To: design team
Subject: kick-off, slow-speed contra-angle handpiece

Dentists who remove decay and polish with latch-type burs need a push-button contra-angle handpiece that plugs onto the micromotor they already own. We plan 4,000 a year at a works cost under 120 dollars, bought parts included.

**Must fit**
- Motor: ISO 3964 spigot, 9.86 mm across and up to 32 mm long. Its driver takes a flat tang 1.4 mm thick, whose end stands 13 mm in from the motor's face. We have no drawing of the catch groove; assume about 3 mm from the face.
- Burs: ISO 1797 type 1, 2.35 mm shank, 22 mm long. The end has a flat 2.7 mm long that leaves 1.8 mm, and a groove 1.35 mm across.

**Must do**
- Turn the bur steadily at motor speed, up to 40,000 rpm, with 2 N cm at the bur.
- Hold the bur against a 45 N pull. Release it with one thumb, under 20 N.
- Click onto the motor, swivel on it, stay on against 10 N, and come off with a straight pull.
- Keep the cutting end of a 22 mm bur within 5 mm of the grip's axis, so that the tool doesn't twist in the fingers.
- Reach the back teeth: head no more than 12.5 mm across and 17 mm high with its button, and no part of it more than 22 mm from the grip's axis.
- Weigh no more than 70 g.
- Survive oiling and steam at 135 °C after every patient.

**Our shop**
We are a small maker of dental instruments, used to fine turning and milling. Our smallest cutter is 1 mm, and we can't finish a hardened bore under 3 mm.

# The design

**What the brief fixes**

The motor's spigot takes the first 32 mm of the body, so all bearings and gears sit ahead of it. The torque is 20 N mm; on a gear small enough for the head, with teeth at about 2.2 mm radius, that is 9 N on the flanks. The 45 N pull can fall on one side of the chuck, because the bur's flat removes the groove's shoulder on the other. Steam rules out rubber seals that would need replacing.

**Getting the bur back to the hand's axis**

1. *Bend of 19°.* The bur's axis crosses the neck 33.2 mm beyond the bend, and a 22 mm bur ends 15.5 mm below that crossing. Its tip lies 33.2 sin 19° − 15.5 cos 19° = −3.8 mm from the grip's axis. A straight body leaves it 15.5 mm off, and 15° leaves 6.4 mm. At 25° the button's edge stands 23 mm off the axis, over the limit; at 19° it is 20 mm.

2. *Bevel gears at the bend.* A universal joint is simpler, but at 19° its output speed swings by about 5 to 6% each way, twice a turn. Two equal bevel gears with 80.5° pitch cones run steadily. A 45° pair turns the corner in the head. All four gears have seven teeth, so the ratio is 1:1.

3. *Seven teeth, for the 1 mm cutter.* At the teeth's inner end, 1.8 mm from the axis, the pitch is 1.62 mm. A 1 mm gap leaves a tooth about 0.6 mm thick; nine teeth would leave about 0.25 mm. The gears are 5.2 mm across, in hardened 420 stainless.

**Carrying three shafts**

4. *Input shaft.* Two stock 4 × 7 × 2 mm ball bearings stand 7.75 mm apart, with a brass spacer between them. The gear clamps the inner rings. One outer ring slides on a wave washer, so screwing the body together can't overload the balls.

5. *Middle shaft.* It runs in two sintered bronze bushes in a brass sleeve. Ball bearings would last better at speed, but the smallest that fits a 3 mm shaft here is 6 mm across. In the 7.3 mm neck, a bore that lets one pass leaves 0.4 mm of wall under the nut ring's groove, and two more stainless bearings work against the cost aim. The price is a rubbing speed of π × 3.27 mm × 667 rev/s = 6.85 m/s, above the 6 m/s or so that catalogues allow for sintered bronze. So the bushes must give way to two ball bearings, all the more as hot bushes would warm a neck that touches the cheek. They must be 3.175 × 6.35 mm, as a 3 mm bore won't pass the gears' 3.012 mm press seats, and the neck has to grow round them; by how much must be worked out with its nut.

6. *Bur tube.* A shielded 4 × 7 × 2.5 mm bearing sits at the nose and a 3 × 6 × 2 mm one at the top. A 7 mm bearing at the top would cut the wall of its brass spacer from 1.0 to 0.5 mm. At the nose the tube turns in a gap of 0.04 mm, which with the shields is meant to keep dirt out without rubber. Runs in polishing paste must show whether it does; if not, the straight gap must become a labyrinth.

**Holding a spinning bur with still jaws**

7. *Latch jaws.* A friction collet must squeeze with about 45 / 0.15 = 300 N, which a 20 N thumb must then undo. The bur already has a groove and a flat, so I split the jobs: a flat in the tube turns the bur, and two stationary jaws lie loosely in the groove. They stand 1.6 mm apart round a 1.35 mm core.

8. *Pull.* It presses the lips onto a hardened disc and can't swing them open. One lip spans 4.1 mm of the disc's hole. Beside its rib, 22.5 N × 1.85 mm on a section of 1.9 × 0.4 mm, chamfered, gives about 900 MPa. 420 stainless at 52 HRC bears that, as it yields at about 1,480 MPa.

9. *Button.* A 45° cone spreads the jaws to 2.55 mm, past the 2.35 mm shank. They are fully open after 0.5 mm of the 0.8 mm stroke; the rest allows for an off-centre press. Flat jaws keep the head 14.9 mm high.

**Plugging onto the motor**

10. *Socket.* It is stainless 303, bored 9.90 mm and 32.5 mm deep. A split ring of 0.8 mm wire reaches 0.17 mm into the spigot's groove. It lets the handpiece swivel and rides out under a straight pull.

11. *Sprung dog.* If the tang meets the driver out of line, the dog backs off by up to 3 mm and drops in when the motor turns. Its spring gives 0.71 N/mm × 2.5 mm = 1.8 N, rising to 3.9 N. The catch has to outdo that.

**A body that comes apart at the bend**

12. *Joint.* The middle shaft's unit has to enter along the slanted axis, so the body splits between knee and neck. Eight square teeth stop the head twisting. A nut pulls on a flat wire ring in the neck and draws the joint tight.

13. *Materials.* The knee is brass, which takes fine threads and plating well. The grip is aluminium: its 2.6 cm³ weigh 7 g, while stainless would add 14 g and take the handpiece from 60 to 74 g.

**Making 4,000 a year**

- Head housing: investment cast brass, then bored, threaded and chrome plated. Casting gives the blended neck that would cost long milling from bar. The lower bearing's seat and the spacer's bore are cut from one side.
- Grip and blue ring: turned and anodised.
- Knee: turned, then turned again on the slanted axis, so the blank must hold the whole slanted spigot.
- Nut, socket, cap: turned, with flats or slots milled. Button: turned, its cone milled.
- Sleeve, spacers, bushes: turned and bored; the head spacer's window is milled.
- Shafts and tube: turned, hardened and ground. Shoulders set the gears' depth; on the input shaft the clamped bearing rings and spacer do.
- Bur bore: reamed before hardening, as it is under 3 mm.
- Gears: turned, milled, hardened, and their 3 mm bores ground. One bend gear serves both sides of the bend.
- Dog, disc, jaws: turned and milled with room for the 1 mm cutter, then hardened.
- Springs and rings: coiled or bent from stainless wire. The seat washer is stamped.
- Bought: ball bearings, wave washers and the dog's 1 × 4 mm grooved pin.

**Assembly**

1. Put bearings and spacer on the input shaft and press on the bend gear. Add spring and dog, and drive in the pin.
2. Put a wave washer and this unit into the knee. Add the blue ring and grip, then the socket with its catch.
3. Press the bushes into the sleeve, insert the middle shaft and press on its two gears.
4. Press the head gear onto the bur tube and the lower bearing onto the gear's hub, slip on the spacer and press on the upper bearing. Lower them into the head over a wave washer.
5. Build the chuck in the head: disc, jaws, C-spring, washer, button spring, button, cap.
6. Slide the nut onto the neck and snap in its ring.
7. Put the middle unit into the knee, engage the head's teeth and tighten the nut.

**Check against the brief**

| Target | Verdict |
|---|---|
| Motor spigot | met: 9.90 mm bore, 32.5 mm deep, for 9.86 × 32 mm; tang 1.4 mm thick, its end 13 mm in |
| Bur shank | to be tested: 2.36 mm bore as drawn, with its flat 1.84 mm from the far side; hardening and the gear's press fit can close the bore |
| Motor speed, steady | ratio met: 7:7 twice; steadiness missed by calculation, as the head's gears don't quite overlap; how far the speed swings is to be tested |
| 40,000 rpm with 2 N cm | missed as a lasting load: at top speed the bushes rub faster than catalogues allow, and by load alone I estimate that they bear 0.9 N cm there, and 2 N cm up to 18,000 rpm |
| 45 N pull | met by calculation: about 900 MPa in one lip, which yields at about 1,480 MPa |
| Release under 20 N | to be tested: estimated 9 N oiled, 14 N nearly dry |
| Click on, swivel, stay on against 10 N, pull off | to be tested on a motor: estimated 14 N, with an assumed groove |
| Bur tip within 5 mm | met: 3.8 mm |
| Head 12.5 × 17 mm | met: 11.2 × 14.9 mm |
| Within 22 mm of the axis | met: 20 mm |
| 70 g | met: 60 g |
| Steam at 135 °C | to be tested: all metal; the bushes need oil after each cycle, and the grip's thread may corrode |
| Under 120 dollars | not costed, which has to be done before release; served by the cast head, stock bearings and shared bend gear, while the neck's ball bearings will add to it |

Weak spots, and what each still needs:
- The head's gears have a contact ratio of about 0.96, so tooth tips carry part of the load. Their life is to be tried on first samples. They need a larger pressure angle, so that each pair of teeth meets before the last one parts; it has to be worked out with the 1 mm cutter's gap, and may cost backlash.
- Backlash is 0.23 mm at the rim as drawn, and tolerances can raise it. The worst case has to be worked out with the new tooth shape.
- Walls at the cap's thread are 0.33 mm in the cap and 0.6 mm in the head, so the cap needs a torque wrench, set to 0.5 N m. The nose floor and the rim round the sleeve's collar are 0.5 mm.
- A button pressed at its very edge only just frees the bur. If samples stick there, the stroke must grow.
- Aluminium on brass in the grip's thread may corrode in steam. If repeated cycles show that it does, the grip has to be titanium, about 5 g heavier.

Open points, not yet in the model that follows; both hold up its release:
- the middle shaft's bearings and the neck round them
- the tooth shape of the head's gears

design.py (build123d, millimetres) builds the pieces and their assembly, and ends with product, the parts list, where each made piece names the folder of its shop programs. Its other words: bodies: what moves as one, the first standing still; joins: how the copies of a body hold; joints: a tree, each at 0 in the pose drawn; flexible: thin and springy; stops: copies that meet at the end of a range; couples: gears, screws, belts and cables; followers: pushed along until they touch; springs: their two ends; order: each copy with the way it comes from, and how far; show: about six seconds of the product at work; stands: false if it is held, hung or bolted down; part_of: the larger machine; in_place: wound, tied or threaded where it sits; yearly: how many are made in a year; spec: the ratings, loads, sizes and flows of such a product; tolerances: datums, sizes and fits that matter, by piece.

FILE: design.py
"""Dental contra-angle handpiece, 1:1, with a push-button chuck for latch-type burs."""

from math import acos, asin, atan2, cos, radians, sin, tan

from build123d import *


# Layout: the body's axis is z, and the motor face is z = 0
BEND = 19
BEND_Z = 50
NECK_L = 33.2  # from the bend to the bur's axis
SLIP = 0.03  # off a shaft that runs or slides
SPIGOT_FIT = 0.02  # off a piece that is centred in a bore
PRESS = 0.02  # onto brass or bronze that is pressed in
GEAR_FIT = 0.012  # onto a ground seat in a hardened gear
RING_FIT = 0.01  # on the seat of a ball bearing's outer ring, which slides; its shaft is line to line
PLAY = 0.06  # end play of the middle shaft
GEAR_BAND, BUSH_BAND, PIN_BAND = [0, 0.004], [0, 0.01], [0, 0.035]  # on the gears' seats, the bushes and the grooved pin's hole
PLAY_BAND = 0.02  # each way, on the faces that set the end play
EDGE = 0.1
LEAD = 0.3  # length of the taper that starts a press fit

# Bevel gears with involute teeth: a mitre pair in the head, and a nearly flat pair at the bend
TEETH = 7
BACKLASH = 5  # degrees
MITRE_CONE, MITRE_PRESSURE_ANGLE = 45, 17.5
BEND_CONE, BEND_PRESSURE_ANGLE = (180 - BEND) / 2, 14.5  # the two pitch cones fill the angle between the shafts
GEAR_D = 5.2
GEAR_L = 3.1
GEAR_BORE = 3
GEAR_RECESS_D = 3.6
GAP_W = 1
TOOTH_H = 0.85
HUB_D, HUB_L = 4.7, 0.3
HEAD_TIP = 1.9  # from the tooth tips to the crossing of the axes in the head, where the apexes of both gears meet
BEND_GEAR_L = 3.25  # from the back to the tooth tips and the apex, which lie at the bend
BEND_RECESS_L = 1.2
BEND_HUB_L = 1.6  # the long hub tells a bend gear from the mitre gear, which has the same bore

# Ball bearings: two MR74 on the input shaft, a shielded MR74ZZ on the head gear's hub, and an MR63 on the bur tube
BEARING_D, BEARING_W, LOWER_W = 7, 2, 2.5
BEARING_BORE, UPPER_BORE, UPPER_D = 4, 3, 6
BEARING_SEAT, UPPER_SEAT = BEARING_D + RING_FIT, UPPER_D + RING_FIT
RING_T, RING_FACE, BALL_D, RACE_DEPTH = 0.5, 0.6, 0.8, 0.15
SHOULDER_D = BEARING_D - 2 * RING_FACE  # clears the inner rings
WAVE_D, WAVE_HOLE, WAVE_T, WAVE_H, WAVES = 6.8, 5.6, 0.1, 0.25, 3  # one wave washer preloads each pair; it is 0.45 high when free

# Grip and ring
BODY_R = 7.3
GRIP_L = 37.8
RING_W = 1.5
BODY_THREAD, PITCH = 13, 0.5
GRIP_BORE = BODY_THREAD - PITCH
GRIP_TAP_L = 6.5
GRIP_MOUTH_D, GRIP_MOUTH_L = 13, 6  # steadies the socket's rear end
GRIP = [(6.8, 0), (10.2, 4.2, 4), (BODY_R, 15, 35), (BODY_R, GRIP_L)]
RING_BORE = BODY_THREAD + 0.05

# Socket for the ISO 3964 motor spigot, 9.86 x 32 at most
SOCKET_BORE, SOCKET_DEPTH, SOCKET_MOUTH = 9.9, 32.5, 0.3
SOCKET_D = 12.2
SOCKET_LAND_D, SOCKET_LAND_L = GRIP_MOUTH_D - 0.1, 5
SOCKET_FRONT, SOCKET_L = 33.5, 39.8  # its front face is screwed tight against the knee
NOSE_THREAD, NOSE_THREAD_Z, REGISTER_D = 10, (34.5, 37.5), 9
REAR_BEARING_Z = 35
WRENCH_W, WRENCH_DEPTH = 1.5, 0.8
CATCH_WIRE, CATCH_R, CATCH_ARC = 0.8, 5.16, 300  # reaches 0.17 into the spigot's groove, so that a pull rides it out
CATCH_Z, CATCH_GROOVE_D, CATCH_GROOVE_W = 2.5, 11.6, 0.9
SOCKET = [(SOCKET_LAND_D / 2 - 0.2, 0), (SOCKET_LAND_D / 2, 0.2), (SOCKET_LAND_D / 2, SOCKET_LAND_L - 0.4), (SOCKET_D / 2, SOCKET_LAND_L), (SOCKET_D / 2, SOCKET_FRONT)]
SOCKET_NOSE = [(NOSE_THREAD / 2, SOCKET_FRONT), (NOSE_THREAD / 2, NOSE_THREAD_Z[1] - 0.5), ((REGISTER_D - SPIGOT_FIT) / 2, NOSE_THREAD_Z[1]),
               ((REGISTER_D - SPIGOT_FIT) / 2, SOCKET_L - EDGE), (REGISTER_D / 2 - EDGE, SOCKET_L)]

# Input shaft and the sprung dog that the ISO 3964 motor drives
INPUT_GEAR_Z = BEND_Z - BEND_GEAR_L
INPUT_Z = 21
COLLAR_L = 1
COLLAR_Z = REAR_BEARING_Z - COLLAR_L
SPACER_D, SPACER_L = 5, INPUT_GEAR_Z - REAR_BEARING_Z - 2 * BEARING_W  # between the inner rings
GEAR_SEAT_L = GEAR_L - TOOTH_H
PIN_D, PIN_L, PIN_Z = 1, 4, 24.8
DOG_Z, DOG_L, DOG_D = 13, 13.5, 4.2
DOG_BORE, DOG_BORE_L, DOG_TRAVEL = 3, 9.5, 3
DOG_SLOT_W = 1.1
DOG_SLOT_Z = PIN_Z - DOG_Z - (DOG_SLOT_W - PIN_D) / 2  # centre of the slots' front end
DOG_SLOT_L = DOG_TRAVEL - (DOG_SLOT_W - PIN_D)
TANG_W, TANG_L = 1.4, 3
DOG_SPRING = {"wire": 0.4, "outer": DOG_D, "active_coils": 6, "free_length": 10, "fitted_length": COLLAR_Z - DOG_Z - DOG_L}

# Knee, measured from the bend: its barrel along the body's axis, its spigot along the neck's
KNEE_Z = GRIP_L + RING_W - BEND_Z
KNEE_REAR = SOCKET_FRONT - BEND_Z
KNEE_TAP_Z = NOSE_THREAD_Z[1] + 0.3 - BEND_Z
REGISTER_Z = (KNEE_TAP_Z + 0.8, SOCKET_L + 0.2 - BEND_Z)
KNEE_SHOULDER = INPUT_GEAR_Z + WAVE_H - BEND_Z
KNEE_THREAD_END = GRIP_L - 0.8 - BEND_Z
BARREL = [(BODY_R, KNEE_Z), (BODY_R, -3, 70), (5.3, 6.5)]
KNEE_TAIL = [(BODY_THREAD / 2 - 0.35, KNEE_REAR), (BODY_THREAD / 2, KNEE_REAR + 0.35), (BODY_THREAD / 2, KNEE_Z)]
RELIEF_W, RELIEF_DEPTH = 1, 0.45
SEAT_Z, SEAT_R, SEAT_CONE = 4.2, 5.1, 3
SEAT = [(SEAT_R, SEAT_Z), (SEAT_R + SEAT_CONE, SEAT_Z - SEAT_CONE)]
NUT_THREAD = 8.5
SPIGOT_THREAD = (6.5, 9.4)
NECK_D = 7.3
NECK_BORE = 5.6
CROWN_Z = 11  # tips of the knee's square teeth
CLAWS, CLAW_H, CLAW_GAP = 8, 1.2, 1.46
JOINT_BORE, JOINT_Z = 6.3, (8.8, 11.6)  # room for the sleeve's collar
GEAR_ROOM = 0.5  # bores run this far past the bend
SPIGOT = [(NUT_THREAD / 2 - RELIEF_DEPTH, SEAT_Z), (NUT_THREAD / 2 - RELIEF_DEPTH, SPIGOT_THREAD[0]), (NUT_THREAD / 2, SPIGOT_THREAD[0]),
          (NUT_THREAD / 2, SPIGOT_THREAD[1] - 0.35), (NUT_THREAD / 2 - 0.35, SPIGOT_THREAD[1]), (NECK_D / 2, SPIGOT_THREAD[1]), (NECK_D / 2, CROWN_Z)]
DIMPLES, DIMPLE_BALL = 7, 10
DIMPLE = [(6.35, -1), (6, 1)]  # (radius, z) at the two ends of a dimple's floor

# Head nut and the ring that it pulls on
NUT_GAP = 0.2  # stays open, so that the nut pulls on its ring
NUT_Z, NUT_L = SEAT_Z + NUT_GAP, 11
NUT = [(SEAT_R, 0), (5.2, 0.2), (5.2, 2, 20), (4.8, 8, 6), (4, NUT_L)]
NUT_BORE = NECK_D + 0.1
NUT_TAP_L = 6.5
FLATS, FLATS_AF, FLATS_Z, FLATS_R = 6, 9.7, 0.9, 1
NUT_TURN = 20  # where the flats stand when it is tight
NUT_RING_W, NUT_RING_T, NUT_RING_Z, NUT_RING_ARC = 0.55, 0.5, 12.6, 330  # flat wire
NUT_GROOVE_D, NUT_GROOVE_W = 6.8, 0.55
NUT_RING_R = (NUT_GROOVE_D + NUT_RING_W) / 2
NUT_LIP_Z = NUT_RING_Z + NUT_RING_T - NUT_Z

# Middle shaft unit, measured from the bend
MIDDLE_Z = (BEND_GEAR_L, NECK_L - HEAD_TIP - GEAR_L)  # backs of the two gears
BUSH_BORE, BUSH_D, BUSH_L, BUSH_FLANGE_D, BUSH_FLANGE_L = 3.3, 4.2, 5.5, 5.2, 0.4
SLEEVE_Z = MIDDLE_Z[0] + PLAY / 2 + BUSH_FLANGE_L
SLEEVE_L = MIDDLE_Z[1] - MIDDLE_Z[0] - PLAY - 2 * BUSH_FLANGE_L
OIL_D, OIL_Z = 1.5, 13  # with the head off, it fills the room between the porous bushes

# Head, measured along the bur from the neck's axis
HEAD_R, NOSE_Z, HEAD_TOP = 5.6, -6.3, 5.9
HEAD = [(4, NOSE_Z, 1.2), (HEAD_R, -2, 5), (HEAD_R, HEAD_TOP)]
NECK_BLEND = 1.2
NECK_END = NECK_L - (CROWN_Z - CLAW_H + 0.1)  # tips of the neck's square teeth
NOSE_HOLE, NOSE_FLOOR = 3.1, -5.8
LOWER_Z, UPPER_Z = NOSE_FLOOR + WAVE_H, 2.7  # undersides of the bearings
CAP_THREAD, CAP_PITCH, CAP_FLOOR, CAP_TAP_Z = 10, 0.35, 3.1, 3.63

# The cartridge's spacer holds the upper bearing and stands on a step in the head, clear of the lower one
HEAD_BORE, HEAD_SPACER_Z, HEAD_SPACER_BORE = 8, -2.9, 5.5
PIP_D, PIP_H, PIP_GROOVE_D, PIP_BAND_D = 1, 1, 1.2, 7.6  # the pip turns the spacer's window toward the neck
WINDOW_TOP, WINDOW_X, WINDOW_R = NECK_BORE / 2, 1, 2  # its flanks run straight from WINDOW_X outward

# Bur tube for the ISO 1797 type 1 shank, 2.35 across and 1.8 over its flat
BUR_BORE = 2.36  # reamed before hardening instead of honed after it
BUR_FLAT, BUR_FLAT_L = 1.84, 0.9
DRIVE_HOLE_D, DRIVE_HOLE_L = 2.4, 1.4  # round the driving flat and the reamer's run-out, where the shank is not guided
TUBE_D = 3.4
TUBE_TOP = UPPER_Z + BEARING_W
HEAD_GEAR_L = -HEAD_TIP - LOWER_Z
HEAD_HUB_D = BEARING_BORE - 0.005  # swells to the bearing's bore on the tube

# Chuck, standing on the spacer
DISC_D, DISC_SKIRT, DISC_FLOOR, DISC_H = 8.85, 1.4, 0.3, 0.8
DISC_HOLE, DISC_POCKET_D = 4.4, 8.2
POST_D, POST_X, POST_Y = 0.7, -2.35, 1.4
STOP_X = 3
CORNER_R = 0.5
JAW_Z = TUBE_TOP + DISC_FLOOR
JAW_R, JAW_X, JAW_Y, JAW_T, JAW_HOLE = 3.35, -0.55, -0.55, 1.3, 0.8
LIP_Y, LIP_T, LIP_LEAD = 0.8, 0.4, 0.25
RIB_X, RIB_Y, RIB_L, RIB_W = -0.7, 1.55, 0.9, 0.35
JAW_SWING = 13
C_WIRE, C_X, C_R, C_ARC, C_HOOK_R, C_LEG = 0.45, 0.3, 3.55, 220, 0.7, 0.7  # hooked near the posts, where the jaws move least
NOTCH_W, NOTCH_SLANT = 1, 20  # slanted, so that it clears the hook when the jaw is open
NOTCH_X = C_X + (C_R - C_HOOK_R) * cos(radians(C_ARC / 2)) - C_HOOK_R
NOTCH_Y = (C_R - C_HOOK_R) * sin(radians(C_ARC / 2)) - C_LEG + (NOTCH_W**2 - C_WIRE**2) ** 0.5 / 2  # centre of its round end
WASHER_Z, WASHER_D, WASHER_T, WASHER_HOLE = TUBE_TOP + DISC_H, 8.8, 0.1, 5.2
WASHER_TOP = WASHER_Z + WASHER_T

# Button and cap
STROKE = 0.8  # twice what the cone needs, so that the jaws also open if the button is pressed at its edge
BUTTON_Z = WASHER_TOP + STROKE
BUTTON_D, BUTTON_H = 7.5, 2.15
FLANGE_D, FLANGE_T, FLANGE_BORE = 8.2, 0.55, 8.3
BUTTON = [(FLANGE_D / 2, 0), (FLANGE_D / 2, FLANGE_T - EDGE), (FLANGE_D / 2 - EDGE, FLANGE_T), (BUTTON_D / 2, FLANGE_T), (BUTTON_D / 2, BUTTON_H, 0.5), (0, BUTTON_H)]
CAM_ENTRY = 0.05  # at rest the cone stands this far between the ribs
CAM_D, CAM_TIP_D, CAM_ANGLE = 4.05, 2.95, 45
CAM_L = BUTTON_Z - JAW_Z - JAW_T + CAM_ENTRY
CAM_HOLE, CAM_HOLE_L = 2.65, 1.5  # room for the bur's end
SPRING_ROOM_D, SPRING_ROOM_L = 6.5, 1.85
BUTTON_SPRING = {"wire": 0.5, "outer": 6.3, "active_coils": 1.25, "free_length": 4.5, "fitted_length": STROKE + SPRING_ROOM_L}  # 4.3 N at rest; ground ends
CAP_GAP = 0.15  # stays open, so that the cap clamps the chuck and the spacer
CAP_Z, CAP_H, CAP_HOLE = HEAD_TOP + CAP_GAP, 1.2, 7.7
CAP_SKIRT, CAP_BORE, CAP_RELIEF_W, CAP_RELIEF_D = 1.9, 8.9, 0.85, 9.55  # the skirt ends above the run-out of the head's thread
CAP = [(HEAD_R - EDGE, 0), (HEAD_R, EDGE), (HEAD_R, CAP_H, 1), (CAP_HOLE / 2, CAP_H)]
CAP_INSIDE = [(CAP_BORE / 2, -CAP_SKIRT), (CAP_BORE / 2, WASHER_TOP - CAP_Z), (FLANGE_BORE / 2, WASHER_TOP - CAP_Z),
              (FLANGE_BORE / 2, BUTTON_Z + FLANGE_T - CAP_Z), (CAP_HOLE / 2, BUTTON_Z + FLANGE_T - CAP_Z), (CAP_HOLE / 2, CAP_H)]
CAP_SLOT_W, CAP_SLOT_R, CAP_SLOT_DEPTH = 1, 5.2, 0.9  # for the two pins of the cap wrench

AT_BEND = Pos(0, 0, BEND_Z)
SLANT = Rot(0, BEND, 0)
AT_NECK = AT_BEND * SLANT
AT_HEAD = AT_NECK * Pos(0, 0, NECK_L) * Rot(0, 90, 0)
FLIP = Rot(0, 180, 0)
UP = (Align.CENTER, Align.CENTER, Align.MIN)
DOWN = (Align.CENTER, Align.CENTER, Align.MAX)


def section(outline, bore=0):
    """Half section of a round piece, closed at its bore. Points are (radius, z); a third number rounds that corner."""
    corners = [(bore / 2, outline[0][1]), *(p[:2] for p in outline), (bore / 2, outline[-1][1])]
    with BuildSketch() as sketch:
        Polygon(*dict.fromkeys(corners), align=None)
        for r, z, radius in (p for p in outline if len(p) == 3):
            fillet(sketch.vertices().sort_by_distance((r, z, 0))[0], radius)
    return Plane.XZ * sketch.face()


def steps(*lengths, z=0, lead=EDGE):
    """Outline of a stepped shaft from (diameter, z at its end) pairs, with both ends chamfered."""
    outline = []
    for d, end in lengths:
        outline += [(d / 2, z), (d / 2, end)]
        z = end
    (r0, z0), *middle, (r1, z1) = outline
    return [(r0 - EDGE, z0), (r0, z0 + lead), *middle, (r1, z1 - lead), (r1 - EDGE, z1)]


def bore(d, z0, z1, plane=Plane.XY):
    with Locations(plane.offset(z0)):
        Cylinder(d / 2, z1 - z0, align=UP, mode=Mode.SUBTRACT)


# Outlines of the stepped pieces
SEAT_END = INPUT_GEAR_Z - EDGE - INPUT_Z  # short of the gear, which clamps the inner rings and their spacer
INPUT_SHAFT = steps((DOG_BORE - SLIP, COLLAR_Z - INPUT_Z), (HUB_D, REAR_BEARING_Z - INPUT_Z), (BEARING_BORE, SEAT_END - EDGE),
                    (GEAR_BORE + GEAR_FIT, INPUT_GEAR_Z + GEAR_SEAT_L - INPUT_Z), lead=LEAD)
INPUT_SHAFT[7:8] = [(BEARING_BORE / 2 - EDGE, SEAT_END), ((GEAR_BORE + GEAR_FIT) / 2, SEAT_END)]  # starts the bearings
JOURNAL_L = MIDDLE_Z[1] - MIDDLE_Z[0]
MIDDLE_SHAFT = steps((GEAR_BORE + GEAR_FIT, 0), (BUSH_BORE - SLIP, JOURNAL_L), (GEAR_BORE + GEAR_FIT, JOURNAL_L + GEAR_SEAT_L), z=-GEAR_SEAT_L, lead=LEAD)
SLEEVE = steps((NECK_BORE - SLIP, JOINT_Z[0] - SLEEVE_Z), (JOINT_BORE - SLIP, JOINT_Z[1] - SLEEVE_Z), (NECK_BORE - SLIP, SLEEVE_L))
BUSH = steps((BUSH_FLANGE_D, 0), (BUSH_D + PRESS, BUSH_L), z=-BUSH_FLANGE_L)
BUR_TUBE = steps((GEAR_BORE + GEAR_FIT, -HEAD_TIP - TOOTH_H), (TUBE_D, UPPER_Z), (UPPER_BORE, TUBE_TOP), z=NOSE_Z, lead=LEAD)
DOG = steps((DOG_D, DOG_L))
SPACER = steps((SPACER_D, SPACER_L))
HEAD_SPACER = steps((HEAD_BORE - SPIGOT_FIT, TUBE_TOP), z=HEAD_SPACER_Z + PIP_H - EDGE)[1:]
DISC = steps((DISC_D, DISC_H), z=-DISC_SKIRT)
SHAFT_GEAR = [(HUB_D / 2, -GEAR_L), (HUB_D / 2, HUB_L - GEAR_L), (GEAR_D / 2, HUB_L - GEAR_L), (GEAR_D / 2, 0)]
BEND_GEAR = [(HUB_D / 2, -BEND_GEAR_L), (HUB_D / 2, BEND_HUB_L - BEND_GEAR_L), (GEAR_D / 2, BEND_HUB_L - BEND_GEAR_L), (GEAR_D / 2, 0)]
HEAD_GEAR = [*steps((HEAD_HUB_D, 0), z=-HEAD_GEAR_L)[:2], (HEAD_HUB_D / 2, LOWER_W - HEAD_GEAR_L), (GEAR_D / 2, LOWER_W - HEAD_GEAR_L), (GEAR_D / 2, 0)]
CAP_SCREW = [(CAP_THREAD / 2 - 0.2, -CAP_SKIRT), (CAP_THREAD / 2, 0.2 - CAP_SKIRT), (CAP_THREAD / 2, 0)]
CAM = [(CAM_TIP_D / 2, -CAM_L), (CAM_D / 2, (CAM_D - CAM_TIP_D) / 2 / tan(radians(CAM_ANGLE)) - CAM_L), (CAM_D / 2, SPRING_ROOM_L)]


def make_turned(outline, hole=0):
    with BuildPart() as piece:
        revolve(section(outline, hole), Axis.Z)
    return piece.part


def make_grip():
    with BuildPart() as grip:
        revolve(section(GRIP, GRIP_BORE), Axis.Z)
        bore(GRIP_MOUTH_D, 0, GRIP_MOUTH_L)
        bore(BODY_THREAD, GRIP_L - GRIP_TAP_L, GRIP_L)
    return grip.part


def make_blue_ring():
    with BuildPart() as ring:
        Cylinder(BODY_R, RING_W, align=UP)
        Hole(RING_BORE / 2)
    return ring.part


def make_socket():
    with BuildPart() as socket:
        revolve(section(SOCKET + SOCKET_NOSE, SHOULDER_D), Axis.Z)
        revolve(section([(SOCKET_D / 2, SOCKET_FRONT), (SOCKET_D / 2, NOSE_THREAD_Z[0])], NOSE_THREAD - 2 * RELIEF_DEPTH), Axis.Z, mode=Mode.SUBTRACT)
        bore(BEARING_SEAT, REAR_BEARING_Z, SOCKET_L)
        bore(SOCKET_BORE, 0, SOCKET_DEPTH)
        chamfer(socket.faces().sort_by(Axis.Z)[0].inner_wires()[0].edges(), SOCKET_MOUTH)
        bore(CATCH_GROOVE_D, CATCH_Z, CATCH_Z + CATCH_GROOVE_W)
        Box(2 * BODY_THREAD, WRENCH_W, WRENCH_DEPTH, align=UP, mode=Mode.SUBTRACT)
    return socket.part


def cut_claws(plane):
    """The gaps between the square teeth of the head joint, whose tips lie in the plane."""
    with Locations(plane), PolarLocations(NECK_D / 2, CLAWS):
        Box(NECK_D / 2, CLAW_GAP, CLAW_H, align=DOWN, mode=Mode.SUBTRACT)


def make_dimple():
    """The room that a ball takes as it runs along the floor of the dimple on the -x side."""
    a, b = (Vector(-r - DIMPLE_BALL / 2, 0, z) for r, z in DIMPLE)
    with BuildPart() as dimple:
        with BuildSketch(Plane((a + b) / 2, x_dir=b - a, z_dir=(b - a).cross(Vector(0, 1, 0)))):
            SlotCenterToCenter((b - a).length, DIMPLE_BALL)
            split(bisect_by=Plane.XZ)
        revolve(axis=Axis(a, b - a))
    return dimple.part

def make_knee():
    slant, neck_axis = Plane(SLANT), Axis(SLANT)
    with BuildPart() as knee:
        revolve(section(KNEE_TAIL + BARREL), Axis.Z)
        revolve(section([(BODY_R, KNEE_THREAD_END), (BODY_R, KNEE_THREAD_END + RELIEF_W)], BODY_THREAD - 2 * RELIEF_DEPTH), Axis.Z, mode=Mode.SUBTRACT)
        revolve(SLANT * section([*SEAT, (SEAT_R + SEAT_CONE, CROWN_Z)]), neck_axis, mode=Mode.SUBTRACT)
        revolve(SLANT * section(SPIGOT), neck_axis)
        bore(NOSE_THREAD, KNEE_REAR, KNEE_TAP_Z)
        bore(NOSE_THREAD - PITCH, KNEE_REAR, REGISTER_Z[0])
        bore(REGISTER_D, *REGISTER_Z)
        bore(BEARING_SEAT, KNEE_REAR, KNEE_SHOULDER)
        bore(SHOULDER_D, KNEE_REAR, GEAR_ROOM)
        bore(NECK_BORE, -GEAR_ROOM, CROWN_Z, slant)
        bore(JOINT_BORE, JOINT_Z[0], CROWN_Z, slant)
        cut_claws(slant.offset(CROWN_Z))
        with PolarLocations(0, DIMPLES):
            add(make_dimple(), mode=Mode.SUBTRACT)
    return knee.part


def make_nut():
    with BuildPart() as nut:
        revolve(section(NUT, NUT_BORE), Axis.Z)
        bore(NUT_THREAD - PITCH, 0, NUT_LIP_Z)
        bore(NUT_THREAD, 0, NUT_TAP_L)
        with BuildPart(mode=Mode.PRIVATE) as flat:
            with Locations((FLATS_AF / 2, 0, FLATS_Z)):
                Box(3 * FLATS_R, FLATS_AF, NUT_L, align=(Align.MIN, Align.CENTER, Align.MIN))
            fillet(flat.edges().filter_by(Axis.Y).group_by(Axis.Z)[0].sort_by(Axis.X)[0], FLATS_R)
        with PolarLocations(0, FLATS):
            add(flat.part, mode=Mode.SUBTRACT)
    return nut.part


def make_head_casting():
    with BuildPart() as casting:
        revolve(section(HEAD), Axis.Z)
        with BuildSketch(Plane.YZ):
            Circle(NECK_D / 2)
        extrude(amount=NECK_END)
        fillet([e for e in casting.edges(Select.NEW) if e.center().X < 2 * HEAD_R], NECK_BLEND)
    return casting.part


def make_head_housing():
    with BuildPart() as head:
        add(make_head_casting())
        bore(CAP_THREAD, CAP_TAP_Z, HEAD_TOP)
        bore(CAP_THREAD - CAP_PITCH, CAP_FLOOR, HEAD_TOP)
        bore(HEAD_BORE, HEAD_SPACER_Z, HEAD_TOP)
        bore(PIP_GROOVE_D, HEAD_SPACER_Z, HEAD_TOP, Plane((-HEAD_BORE / 2, 0, 0)))
        bore(BEARING_SEAT, NOSE_FLOOR, 0)
        bore(NOSE_HOLE, NOSE_Z, 0)
        bore(NECK_BORE, 0, NECK_END, Plane.YZ)
        bore(JOINT_BORE, NECK_L - JOINT_Z[1], NECK_END, Plane.YZ)
        with BuildSketch(Plane.YZ.offset(NECK_L - NUT_RING_Z)):
            Circle(NECK_D)
            Circle(NUT_GROOVE_D / 2, mode=Mode.SUBTRACT)
        extrude(amount=-NUT_GROOVE_W, mode=Mode.SUBTRACT)
        cut_claws(Plane.YZ.offset(NECK_END).rotated((180 / CLAWS, 0, 0)))
    return head.part


def flank(roll, cone, pressure_angle):
    """The way from a gear's apex to the spherical involute that bounds the gap on +x. roll is 0 on the base cone."""
    base = asin(sin(radians(cone)) * cos(radians(pressure_angle)))

    def unwound(angle):
        return angle / sin(base) - atan2(sin(angle), cos(angle) * sin(base))

    at_pitch = acos(cos(radians(cone)) / cos(base))
    turn = radians(90 / TEETH + BACKLASH / 4) + unwound(radians(roll)) - unwound(at_pitch)
    off_axis = acos(cos(radians(roll)) * cos(base))
    return Vector(sin(off_axis) * cos(turn), sin(off_axis) * sin(turn), -cos(off_axis))


def mitre_flank(roll):
    """A point of a mitre gear's flank, in the plane 1 below its apex."""
    ray = flank(roll, MITRE_CONE, MITRE_PRESSURE_ANGLE)
    return Vector(ray.X, ray.Y) / -ray.Z


def bend_flank(roll):
    """A point of a bend gear's flank, in the plane x = 1."""
    ray = flank(roll, BEND_CONE, BEND_PRESSURE_ANGLE)
    return ray / ray.X


def make_gear_blank(outline, recess):
    with BuildPart() as blank:
        revolve(section(outline, GEAR_BORE), Axis.Z)
        chamfer(blank.faces().sort_by(Axis.Z)[0].inner_wires()[0].edges(), EDGE)
        bore(GEAR_RECESS_D, -recess, 0)
    return blank.part


def make_gear(outline):
    """A mitre gear with its tooth tips at z = 0 and its apex HEAD_TIP above them."""
    with BuildPart() as gap:
        for depth in (0, TOOTH_H):
            with BuildSketch(Plane.XY.offset(-depth)):
                with BuildLine():
                    side = Spline([mitre_flank(roll) * (HEAD_TIP + depth) for roll in range(0, 46, 5)])
                    Line(side @ 0, (0, 0))
                    mirror(about=Plane.XZ)
                    Line(side @ 1, ((side @ 1).X, -(side @ 1).Y))
                make_face()
        loft(ruled=True)
    with BuildPart() as gear:
        add(make_gear_blank(outline, TOOTH_H))
        with PolarLocations(0, TEETH):
            Box(GEAR_D, GAP_W, TOOTH_H, align=(Align.MIN, Align.CENTER, Align.MAX), mode=Mode.SUBTRACT)
            add(gap.part, mode=Mode.SUBTRACT)
    return gear.part


def make_bend_gear():
    """Its tooth tips and its apex lie at z = 0. The gaps taper toward the apex until they are GAP_W wide, and their roots are round."""
    foot = bend_flank(0)
    with BuildPart() as gap:
        for x in (GEAR_BORE / 2, GEAR_D):
            with BuildSketch(Plane.YZ.offset(x)):
                with BuildLine():
                    side = Spline([(x * p.Y, x * p.Z) for p in map(bend_flank, range(0, 101, 5))])
                    mirror(about=Plane.YZ)
                    CenterArc((0, x * foot.Z), x * foot.Y, 180, 180)
                    Line(side @ 1, (-(side @ 1).X, (side @ 1).Y))
                make_face()
        loft(ruled=True)
        with BuildSketch(Plane((0, 0, 0), x_dir=(0, 1, 0), z_dir=(1, 0, foot.Z))):
            SlotCenterPoint((0, GAP_W), (0, 0), GAP_W)
        extrude(amount=GEAR_D)
    with BuildPart() as gear:
        add(make_gear_blank(BEND_GEAR, BEND_RECESS_L))
        with PolarLocations(0, TEETH):
            add(gap.part, mode=Mode.SUBTRACT)
    return gear.part


def make_input_shaft():
    with BuildPart() as shaft:
        revolve(section(INPUT_SHAFT), Axis.Z)
        with Locations(Pos(0, 0, PIN_Z - INPUT_Z) * Rot(0, 90, 0)):
            Hole(PIN_D / 2)
    return shaft.part


def make_dog():
    with BuildPart() as dog:
        revolve(section(DOG), Axis.Z)
        bore(DOG_BORE, DOG_L - DOG_BORE_L, DOG_L)
        with BuildSketch(Plane.YZ):
            SlotCenterPoint((0, DOG_SLOT_Z - DOG_SLOT_L / 2), (0, DOG_SLOT_Z), DOG_SLOT_W)
        extrude(amount=DOG_D, both=True, mode=Mode.SUBTRACT)
        with GridLocations(0, TANG_W + DOG_D, 1, 2):
            Box(2 * DOG_D, DOG_D, TANG_L, align=UP, mode=Mode.SUBTRACT)
    return dog.part


def make_sleeve():
    with BuildPart() as sleeve:
        revolve(section(SLEEVE, BUSH_D), Axis.Z)
        chamfer(sleeve.edges().filter_by(GeomType.CIRCLE).group_by(SortBy.RADIUS)[0], EDGE)
        bore(OIL_D, 0, NECK_BORE, Plane.YZ.shift_origin((0, 0, OIL_Z)))
    return sleeve.part


def make_bur_tube():
    with BuildPart() as tube:
        revolve(section(BUR_TUBE), Axis.Z)
        bore(BUR_BORE, NOSE_Z, TUBE_TOP - BUR_FLAT_L)
        with BuildSketch(Plane.XY.offset(TUBE_TOP)):
            Circle(DRIVE_HOLE_D / 2)
            split(bisect_by=Plane.YZ.offset(BUR_FLAT - BUR_BORE / 2), keep=Keep.BOTTOM)
        extrude(amount=-DRIVE_HOLE_L, mode=Mode.SUBTRACT)
    return tube.part


def make_head_spacer():
    """A closed seat for the upper bearing; below it a window for the driving gear, and opposite that the pip."""
    with BuildPart() as spacer:
        with BuildSketch(Plane.XY.offset(HEAD_SPACER_Z)) as foot:
            Circle(PIP_BAND_D / 2)
            with Locations((-HEAD_BORE / 2, 0)):
                Circle(PIP_D / 2)
            fillet([v for v in foot.vertices() if abs(v.Y) > EDGE], CORNER_R)
        extrude(amount=PIP_H)
        revolve(section(HEAD_SPACER), Axis.Z)
        bore(HEAD_SPACER_BORE, HEAD_SPACER_Z, UPPER_Z)
        bore(UPPER_SEAT, UPPER_Z, TUBE_TOP)
        with BuildSketch(Plane.XY.offset(WINDOW_TOP)), Locations((WINDOW_X - WINDOW_R, 0)):
            RectangleRounded(HEAD_BORE, NECK_BORE, WINDOW_R, align=(Align.MIN, Align.CENTER))
        extrude(amount=HEAD_SPACER_Z - WINDOW_TOP, mode=Mode.SUBTRACT)
    return spacer.part


def make_jaw_disc():
    """Centred on the spacer; its lug is the stop that the jaws close on."""
    with BuildPart() as disc:
        revolve(section(DISC, DISC_HOLE), Axis.Z)
        bore(HEAD_BORE, -DISC_SKIRT, 0)
        with BuildSketch(Plane.XY.offset(DISC_FLOOR)):
            Circle(DISC_POCKET_D / 2)
            Rectangle(STOP_X, 2 * LIP_Y, align=(Align.MIN, Align.CENTER), mode=Mode.SUBTRACT)
            with Locations((POST_X, POST_Y), (POST_X, -POST_Y)):
                Circle(POST_D / 2, mode=Mode.SUBTRACT)
        extrude(amount=DISC_H, mode=Mode.SUBTRACT)
    return disc.part


def make_jaw(side):
    """Its straight edge is the lip that lies in the bur's groove, chamfered below to let the bur in; the button's cone bears on the edge of its rib."""
    with BuildPart() as jaw:
        with BuildSketch():
            with Locations((JAW_X, JAW_Y)):
                Circle(JAW_R)
            SlotCenterPoint((NOTCH_X + NOTCH_W * tan(radians(NOTCH_SLANT)), NOTCH_Y + NOTCH_W), (NOTCH_X, NOTCH_Y), NOTCH_W, mode=Mode.SUBTRACT)
            split(bisect_by=Plane.XZ.offset(-LIP_Y), keep=Keep.BOTTOM)
        extrude(amount=LIP_T)
        chamfer(jaw.edges().filter_by(Axis.X).sort_by(Axis.Z)[0], LIP_LEAD)
        with Locations((RIB_X, RIB_Y)):
            Box(RIB_L, RIB_W, JAW_T, align=Align.MIN)
        with Locations((POST_X, POST_Y)):
            Hole(JAW_HOLE / 2)
        if side < 0:
            mirror(about=Plane.XZ, mode=Mode.REPLACE)
    return jaw.part


def jaw_spring_path():
    with BuildLine() as path:
        ring = CenterArc((C_X, 0), C_R, -C_ARC / 2, C_ARC)
        hook = JernArc(ring @ 1, ring % 1, C_HOOK_R, 180 - C_ARC / 2)
        leg = Line(hook @ 1, hook @ 1 + C_LEG * (hook % 1))
        mirror([hook, leg], Plane.XZ)
    return path.wire()


def make_jaw_spring():
    path = jaw_spring_path()
    with BuildPart() as spring:
        with BuildSketch(Plane(path @ 0, z_dir=path % 0)):
            Circle(C_WIRE / 2)
        sweep(path=path)
    return spring.part


def make_motor_catch():
    with BuildPart() as ring:
        with BuildSketch(Plane.XZ), Locations((CATCH_R, 0)):
            Circle(CATCH_WIRE / 2)
        revolve(axis=Axis.Z, revolution_arc=CATCH_ARC)
    return ring.part


def make_nut_ring():
    with BuildPart() as ring:
        with BuildSketch(Plane.XZ), Locations((NUT_RING_R, 0)):
            Rectangle(NUT_RING_W, NUT_RING_T)
        revolve(axis=Axis.Z, revolution_arc=NUT_RING_ARC)
    return ring.part


def make_wave_washer():
    rise = (WAVE_H - WAVE_T) / 2
    turns = [radians(angle) for angle in range(0, 360, 10)]
    rims = [Edge.make_spline([(d / 2 * cos(a), d / 2 * sin(a), rise + rise * cos(WAVES * a)) for a in turns], periodic=True) for d in (WAVE_HOLE, WAVE_D)]
    with BuildPart() as washer:
        extrude(Face.make_surface_from_curves(*rims), amount=WAVE_T, dir=(0, 0, 1))
    return washer.part


def make_coil(spring):
    with BuildPart() as coil:
        Cylinder(spring["outer"] / 2, spring["fitted_length"], align=UP)
        Hole(spring["outer"] / 2 - spring["wire"])
    return coil.part


def make_seat_washer():
    with BuildPart() as washer:
        Cylinder(WASHER_D / 2, WASHER_T, align=UP)
        Hole(WASHER_HOLE / 2)
    return washer.part


def make_button():
    with BuildPart() as button:
        revolve(section(BUTTON), Axis.Z)
        bore(SPRING_ROOM_D, 0, SPRING_ROOM_L)
        revolve(section(CAM), Axis.Z)
        bore(CAM_HOLE, -CAM_L, CAM_HOLE_L - CAM_L)
    return button.part


def make_cap():
    with BuildPart() as cap:
        revolve(section(CAP_SCREW + CAP), Axis.Z)
        revolve(section(CAP_INSIDE), Axis.Z, mode=Mode.SUBTRACT)
        revolve(section([(HEAD_R, -CAP_RELIEF_W), (HEAD_R, 0)], CAP_RELIEF_D), Axis.Z, mode=Mode.SUBTRACT)
        with BuildSketch(Plane.XY.offset(CAP_H)), PolarLocations(CAP_SLOT_R + CAP_SLOT_W / 2, 2):
            SlotCenterToCenter(CAP_SLOT_W, CAP_SLOT_W)
        extrude(amount=-CAP_SLOT_DEPTH, mode=Mode.SUBTRACT)
    return cap.part


def ball_track(d, width, play=0):
    return up(width / 2) * Torus(d / 2 + RING_T - RACE_DEPTH + BALL_D / 2, (BALL_D + play) / 2, mode=Mode.PRIVATE)


def make_inner_ring(d, width=BEARING_W):
    with BuildPart() as ring:
        revolve(section([(d / 2 + RING_T, 0), (d / 2 + RING_T, width)], d), Axis.Z)
        add(ball_track(d, width, SLIP), mode=Mode.SUBTRACT)
    return ring.part


def make_outer_ring(d, width=BEARING_W, outer=BEARING_D):
    """The ring with its balls, cage and any shields, which stand back from the faces."""
    with BuildPart() as ring:
        revolve(section(steps((outer, width)), d + 2 * RING_T + SLIP), Axis.Z)
        bore(outer - 2 * RING_FACE, 0, 0.3)
        bore(outer - 2 * RING_FACE, width - 0.3, width)
        add(ball_track(d, width))
    return ring.part


def up(z):
    return Pos(0, 0, z)

if __name__ == "__main__":
    bend_gear, bush, wave_washer = make_bend_gear(), make_turned(BUSH, BUSH_BORE), make_wave_washer()
    input_bearings = [up(REAR_BEARING_Z), up(INPUT_GEAR_Z - BEARING_W)]
    assembly = Compound(children=[
        up(0) * make_grip(),  # Grip-1
        up(GRIP_L) * make_blue_ring(),  # Blue ring-1
        AT_BEND * make_knee(),  # Knee-1
        up(0) * make_socket(),  # Socket-1
        up(CATCH_Z + CATCH_WIRE / 2) * make_motor_catch(),  # Motor catch-1
        up(INPUT_Z) * make_input_shaft(),  # Input shaft-1
        *[at * make_inner_ring(BEARING_BORE) for at in input_bearings],  # Input bearing inner
        *[at * make_outer_ring(BEARING_BORE) for at in input_bearings],  # Input bearing outer
        up(REAR_BEARING_Z + BEARING_W) * make_turned(SPACER, BEARING_BORE + SLIP),  # Input spacer-1
        up(INPUT_GEAR_Z) * wave_washer,  # Wave washer-1
        up(DOG_Z) * make_dog(),  # Dog-1
        up(PIN_Z) * Rot(0, 90, 0) * up(-PIN_L / 2) * make_turned(steps((PIN_D, PIN_L))),  # Dog pin-1
        up(DOG_Z + DOG_L) * make_coil(DOG_SPRING),  # Dog spring-1
        AT_BEND * bend_gear,  # Bend gear-1
        AT_NECK * FLIP * bend_gear,  # Bend gear-2
        AT_NECK * up(NECK_L - HEAD_TIP) * make_gear(SHAFT_GEAR),  # Shaft gear-1
        AT_NECK * up(MIDDLE_Z[0]) * make_turned(MIDDLE_SHAFT),  # Middle shaft-1
        AT_NECK * up(SLEEVE_Z) * make_sleeve(),  # Shaft sleeve-1
        AT_NECK * up(SLEEVE_Z) * bush,  # Bush-1
        AT_NECK * up(SLEEVE_Z + SLEEVE_L) * FLIP * bush,  # Bush-2
        AT_NECK * up(NUT_Z) * Rot(0, 0, NUT_TURN) * make_nut(),  # Head nut-1
        AT_NECK * up(NUT_RING_Z + NUT_RING_T / 2) * make_nut_ring(),  # Nut ring-1
        AT_HEAD * make_head_housing(),  # Head housing-1
        AT_HEAD * make_bur_tube(),  # Bur tube-1
        AT_HEAD * up(-HEAD_TIP) * make_gear(HEAD_GEAR),  # Head gear-1
        AT_HEAD * up(NOSE_FLOOR) * wave_washer,  # Wave washer-2
        AT_HEAD * up(LOWER_Z) * make_inner_ring(BEARING_BORE, LOWER_W),  # Lower bearing inner-1
        AT_HEAD * up(LOWER_Z) * make_outer_ring(BEARING_BORE, LOWER_W),  # Lower bearing outer-1
        AT_HEAD * up(UPPER_Z) * make_inner_ring(UPPER_BORE),  # Upper bearing inner-1
        AT_HEAD * up(UPPER_Z) * make_outer_ring(UPPER_BORE, outer=UPPER_D),  # Upper bearing outer-1
        AT_HEAD * make_head_spacer(),  # Head spacer-1
        AT_HEAD * up(TUBE_TOP) * make_jaw_disc(),  # Jaw disc-1
        AT_HEAD * up(JAW_Z) * make_jaw(1),  # Left jaw-1
        AT_HEAD * up(JAW_Z) * make_jaw(-1),  # Right jaw-1
        AT_HEAD * up(JAW_Z + C_WIRE / 2) * make_jaw_spring(),  # Jaw spring-1
        AT_HEAD * up(WASHER_Z) * make_seat_washer(),  # Seat washer-1
        AT_HEAD * up(WASHER_TOP) * make_coil(BUTTON_SPRING),  # Button spring-1
        AT_HEAD * up(BUTTON_Z) * make_button(),  # Button-1
        AT_HEAD * up(CAP_Z) * make_cap(),  # Cap-1
    ])


def point(frame, x=0, y=0, z=0):
    return list((frame * Pos(x, y, z)).position)


def way(frame, sign=1):
    return list(Plane(frame).z_dir * sign)


def made(folder, material, finish, **more):
    return {"folder": folder, "material": material, "finish": finish, **more}


def bearing(name):
    return {"bought": name, "material": HARD, "finish": STEEL_LOOK}


def thread(male, d, pitch, z0, z1, frame=Location()):
    return {"male": male, "d": d, "pitch": pitch, "from": point(frame, z=z0), "to": point(frame, z=z1)}


def band(d, z, size):
    return {"at": [d / 2, 0, z], "size": size}


def play_face(d, z):
    return {"at": [d / 2, 0, z], "place": PLAY_BAND}


def put(*copies, side, travel):
    return {"put": list(copies), "from": side, "travel": travel}


BRASS, STAINLESS, HARD, SPRING_STEEL = "brass C360", "stainless steel 303", "stainless steel 420", "stainless spring steel 301"
STEEL_LOOK, SATIN_LOOK = "stainless steel", "satin chrome"
FRONT, REAR = [0, 0, 1], [0, 0, -1]
NECK_UP, NECK_DOWN = way(AT_NECK), way(AT_NECK, -1)
HEAD_UP, HEAD_DOWN = way(AT_HEAD), way(AT_HEAD, -1)
HOOK_TIP = jaw_spring_path() @ 0

product = {
    "name": "Dental contra-angle handpiece, 1:1, push-button",
    "yearly": 4000,
    "pieces": {
        "Grip": made("grip", "aluminium 6061-T6", "aluminium", threads=[thread(False, BODY_THREAD, PITCH, GRIP_L - GRIP_TAP_L, GRIP_L)]),
        "Blue ring": made("blue_ring", "aluminium 6061-T6", "#1446b4 anodised aluminium"),
        "Knee": made("knee", BRASS, SATIN_LOOK, threads=[thread(True, BODY_THREAD, PITCH, KNEE_REAR, KNEE_THREAD_END), thread(True, NUT_THREAD, PITCH, *SPIGOT_THREAD, SLANT),
                                                         thread(False, NOSE_THREAD, PITCH, KNEE_REAR, KNEE_TAP_Z)]),
        "Socket": made("socket", STAINLESS, STEEL_LOOK, threads=[thread(True, NOSE_THREAD, PITCH, *NOSE_THREAD_Z)]),
        "Motor catch": made("motor_catch", SPRING_STEEL, STEEL_LOOK, flexible=True),
        "Input shaft": made("input_shaft", HARD, STEEL_LOOK),
        "Input bearing inner": bearing("stainless ball bearing MR74, 4 x 7 x 2"),
        "Input bearing outer": bearing("stainless ball bearing MR74, 4 x 7 x 2"),
        "Input spacer": made("input_spacer", BRASS, "brass"),
        "Wave washer": {"bought": "stainless wave spring washer for a 7 mm bearing, 6.8 x 5.6 x 0.1, 4 N", "material": SPRING_STEEL, "finish": STEEL_LOOK, "flexible": True},
        "Dog": made("dog", HARD, STEEL_LOOK),
        "Dog pin": {"bought": "grooved pin DIN 1473 1 x 4, stainless", "material": STAINLESS, "finish": STEEL_LOOK},
        "Dog spring": made("dog_spring", SPRING_STEEL, STEEL_LOOK),
        "Bend gear": made("bend_gear", HARD, STEEL_LOOK),
        "Shaft gear": made("shaft_gear", HARD, STEEL_LOOK),
        "Middle shaft": made("middle_shaft", HARD, STEEL_LOOK),
        "Shaft sleeve": made("shaft_sleeve", BRASS, "brass"),
        "Bush": made("bush", "sintered bronze", "bronze"),
        "Head nut": made("head_nut", BRASS, SATIN_LOOK, threads=[thread(False, NUT_THREAD, PITCH, 0, NUT_TAP_L)]),
        "Nut ring": made("nut_ring", SPRING_STEEL, STEEL_LOOK, flexible=True),
        "Head housing": made("head_housing", "brass CC754S", "chrome", threads=[thread(False, CAP_THREAD, CAP_PITCH, CAP_TAP_Z, HEAD_TOP)]),
        "Bur tube": made("bur_tube", HARD, STEEL_LOOK),
        "Head gear": made("head_gear", HARD, STEEL_LOOK),
        "Lower bearing inner": bearing("stainless shielded ball bearing MR74ZZ, 4 x 7 x 2.5"),
        "Lower bearing outer": bearing("stainless shielded ball bearing MR74ZZ, 4 x 7 x 2.5"),
        "Upper bearing inner": bearing("stainless ball bearing MR63, 3 x 6 x 2"),
        "Upper bearing outer": bearing("stainless ball bearing MR63, 3 x 6 x 2"),
        "Head spacer": made("head_spacer", BRASS, "brass"),
        "Jaw disc": made("jaw_disc", HARD, STEEL_LOOK),
        "Left jaw": made("left_jaw", HARD, STEEL_LOOK),
        "Right jaw": made("right_jaw", HARD, STEEL_LOOK),
        "Jaw spring": made("jaw_spring", SPRING_STEEL, STEEL_LOOK, flexible=True),
        "Seat washer": made("seat_washer", SPRING_STEEL, STEEL_LOOK),
        "Button spring": made("button_spring", SPRING_STEEL, STEEL_LOOK),
        "Button": made("button", STAINLESS, STEEL_LOOK),
        "Cap": made("cap", STAINLESS, STEEL_LOOK, threads=[thread(True, CAP_THREAD, CAP_PITCH, -CAP_SKIRT, -CAP_RELIEF_W)]),
    },
    "tolerances": {
        "Input shaft": {"features": [band(GEAR_BORE + GEAR_FIT, SEAT_END + GEAR_SEAT_L / 2, GEAR_BAND), {"at": [0, 0, PIN_Z - INPUT_Z], "d": PIN_D, "size": PIN_BAND}]},
        "Middle shaft": {"features": [play_face(BUSH_BORE - EDGE, JOURNAL_L), *[band(GEAR_BORE + GEAR_FIT, z, GEAR_BAND) for z in (-GEAR_SEAT_L / 2, JOURNAL_L + GEAR_SEAT_L / 2)]]},
        "Shaft sleeve": {"features": [play_face(HUB_D, 0), play_face(HUB_D, SLEEVE_L)]},
        "Bush": {"features": [play_face(HUB_D, -BUSH_FLANGE_L), band(BUSH_D + PRESS, BUSH_L / 2, BUSH_BAND)]},
        "Bur tube": {"features": [band(GEAR_BORE + GEAR_FIT, LOWER_Z + LOWER_W / 2, GEAR_BAND)]},
    },
    "bodies": {
        "frame": ["Knee-1"],
        "input": ["Input shaft-1", "Bend gear-1", "Dog pin-1", "Dog spring-1", "Input bearing inner-1", "Input bearing inner-2", "Input spacer-1"],
        "dog": ["Dog-1"],
        "middle": ["Middle shaft-1", "Bend gear-2", "Shaft gear-1"],
        "spindle": ["Bur tube-1", "Head gear-1", "Lower bearing inner-1", "Upper bearing inner-1"],
        "button": ["Button-1"],
        "left jaw": ["Left jaw-1"],
        "right jaw": ["Right jaw-1"],
    },
    "joins": [
        ["Bend gear-1", "Input shaft-1", "press"],
        ["Dog pin-1", "Input shaft-1", "press"],
        ["Input bearing inner-1", "Input shaft-1", "press"],
        ["Input bearing inner-2", "Input shaft-1", "press"],
        ["Bend gear-2", "Middle shaft-1", "press"],
        ["Shaft gear-1", "Middle shaft-1", "press"],
        ["Bush-1", "Shaft sleeve-1", "press"],
        ["Bush-2", "Shaft sleeve-1", "press"],
        ["Head gear-1", "Bur tube-1", "press"],
        ["Lower bearing inner-1", "Head gear-1", "press"],
        ["Upper bearing inner-1", "Bur tube-1", "press"],
        ["Nut ring-1", "Head housing-1", "snap"],
        ["Motor catch-1", "Socket-1", "snap"],
    ],
    "joints": [
        {"name": "input", "type": "hinge", "on": "frame", "moves": "input", "at": [0, 0, REAR_BEARING_Z], "axis": FRONT},
        {"name": "dog", "type": "slide", "on": "input", "moves": "dog", "at": [0, 0, PIN_Z], "axis": FRONT, "range": [0, DOG_TRAVEL]},
        {"name": "middle", "type": "hinge", "on": "frame", "moves": "middle", "at": point(AT_NECK, z=SLEEVE_Z), "axis": NECK_UP},
        {"name": "spindle", "type": "hinge", "on": "frame", "moves": "spindle", "at": point(AT_HEAD), "axis": HEAD_UP},
        {"name": "button", "type": "slide", "on": "frame", "moves": "button", "at": point(AT_HEAD, z=BUTTON_Z), "axis": HEAD_DOWN, "range": [0, STROKE]},  # it can also turn
        {"name": "left jaw", "type": "hinge", "on": "frame", "moves": "left jaw", "at": point(AT_HEAD, POST_X, POST_Y, JAW_Z), "axis": HEAD_UP, "range": [0, JAW_SWING]},
        {"name": "right jaw", "type": "hinge", "on": "frame", "moves": "right jaw", "at": point(AT_HEAD, POST_X, -POST_Y, JAW_Z), "axis": HEAD_DOWN, "range": [0, JAW_SWING]},
    ],
    "stops": [
        {"joint": "dog", "at": 0, "between": ["Dog-1", "Dog pin-1"]},
        {"joint": "dog", "at": DOG_TRAVEL, "between": ["Dog-1", "Dog pin-1"]},
        {"joint": "button", "at": 0, "between": ["Button-1", "Cap-1"]},
        {"joint": "button", "at": STROKE, "between": ["Button-1", "Seat washer-1"]},
        {"joint": "left jaw", "at": 0, "between": ["Left jaw-1", "Jaw disc-1"]},
        {"joint": "right jaw", "at": 0, "between": ["Right jaw-1", "Jaw disc-1"]},
    ],
    "couples": [
        {"follows": "middle", "drive": "input", "ratio": 1, "between": ["Bend gear-2", "Bend gear-1"]},
        {"follows": "spindle", "drive": "middle", "ratio": -1, "between": ["Head gear-1", "Shaft gear-1"]},
    ],
    "followers": [
        {"joint": "left jaw", "between": ["Left jaw-1", "Button-1"], "toward": -1},
        {"joint": "right jaw", "between": ["Right jaw-1", "Button-1"], "toward": -1},
    ],
    "springs": [
        {"copy": "Dog spring-1", "from": ["dog", [0, 0, DOG_Z + DOG_L]], "to": ["input", [0, 0, COLLAR_Z]]},
        {"copy": "Button spring-1", "from": ["frame", point(AT_HEAD, z=WASHER_TOP)], "to": ["button", point(AT_HEAD, z=BUTTON_Z + SPRING_ROOM_L)]},
        {"copy": "Jaw spring-1", "from": ["left jaw", point(AT_HEAD, HOOK_TIP.X, abs(HOOK_TIP.Y), JAW_Z + C_WIRE / 2)],
         "to": ["right jaw", point(AT_HEAD, HOOK_TIP.X, -abs(HOOK_TIP.Y), JAW_Z + C_WIRE / 2)]},
    ],
    "order": [
        {"put": ["Knee-1"]},
        put("Wave washer-1", side=REAR, travel=16),
        {"group": "input unit", "steps": [
            {"put": ["Input shaft-1"]},
            put("Input bearing inner-1", "Input bearing outer-1", side=FRONT, travel=16),
            put("Input spacer-1", side=FRONT, travel=13),
            put("Input bearing inner-2", "Input bearing outer-2", side=FRONT, travel=7),
            put("Bend gear-1", side=FRONT, travel=4),
            put("Dog spring-1", side=REAR, travel=15),
            put("Dog-1", side=REAR, travel=8),
            put("Dog pin-1", side=[1, 0, 0], travel=6)]},
        put("@input unit", side=REAR, travel=20),
        put("Blue ring-1", side=REAR, travel=30),
        put("Grip-1", side=REAR, travel=28),  # tightened to 2 N m
        # The catch is squeezed together, and springs open in its groove
        {"group": "socket", "steps": [{"put": ["Socket-1"]}, {"put": ["Motor catch-1"], "in_place": "opened"}]},
        put("@socket", side=REAR, travel=42),  # tightened to 1.5 N m
        {"group": "middle unit", "steps": [
            {"put": ["Shaft sleeve-1"]},
            put("Bush-1", side=NECK_DOWN, travel=8),
            put("Bush-2", side=NECK_UP, travel=8),
            put("Middle shaft-1", side=NECK_UP, travel=30),
            put("Bend gear-2", side=NECK_DOWN, travel=4),
            put("Shaft gear-1", side=NECK_UP, travel=4)]},
        put("@middle unit", side=NECK_UP, travel=13),
        {"group": "cartridge", "steps": [
            {"put": ["Bur tube-1"]},
            put("Head gear-1", side=HEAD_DOWN, travel=6),
            put("Lower bearing inner-1", "Lower bearing outer-1", side=HEAD_DOWN, travel=4),
            put("Head spacer-1", side=HEAD_UP, travel=10),
            put("Upper bearing inner-1", "Upper bearing outer-1", side=HEAD_UP, travel=4)]},
        {"group": "head", "steps": [
            {"put": ["Head housing-1"]},
            put("Wave washer-2", side=HEAD_UP, travel=14),
            put("@cartridge", side=HEAD_UP, travel=14),
            put("Jaw disc-1", side=HEAD_UP, travel=5),
            put("Left jaw-1", "Right jaw-1", side=HEAD_UP, travel=3),
            put("Jaw spring-1", side=HEAD_UP, travel=3),  # spread while it goes in
            put("Seat washer-1", side=HEAD_UP, travel=3),
            put("Button spring-1", side=HEAD_UP, travel=3),
            put("Button-1", side=HEAD_UP, travel=4),
            put("Cap-1", side=HEAD_UP, travel=6),  # tightened to 0.5 N m
            put("Head nut-1", side=NECK_DOWN, travel=8),
            {"put": ["Nut ring-1"], "in_place": "opened"}]},
        put("@head", side=NECK_UP, travel=30),  # only the nut turns, to 0.5 N m
    ],
    "show": [
        {"move": {"button": STROKE}, "seconds": 0.7},
        {"move": {"button": 0}, "seconds": 0.5},
        {"move": {"dog": DOG_TRAVEL}, "seconds": 0.5},
        {"move": {"dog": 0}, "seconds": 0.3},
        {"move": {"input": 1440}, "seconds": 4, "steady": True},
    ],
    "spec": {
        "size": [None, 19.6, 88],
        "grams": 60,
        "work": [{"drive": "input", "by": "motor", "out": "spindle", "travel": 360, "newtons": 20, "rated": 30}],
        "loads": [
            {"joint": "input", "newton_metres": 0.03},
            {"joint": "button", "newtons": 50},
            # One lip takes the whole pull when the bur's flat faces the other
            {"on": "Left jaw-1", "newtons": 45, "way": HEAD_DOWN, "at": point(AT_HEAD, 0, 1, JAW_Z + LIP_T)},
            {"on": "Right jaw-1", "newtons": 45, "way": HEAD_DOWN, "at": point(AT_HEAD, 0, -1, JAW_Z + LIP_T)},
        ],
    },
    "stands": False,
    "part_of": "dental micromotor with an ISO 3964 spigot",  # a plug-on attachment of it
}
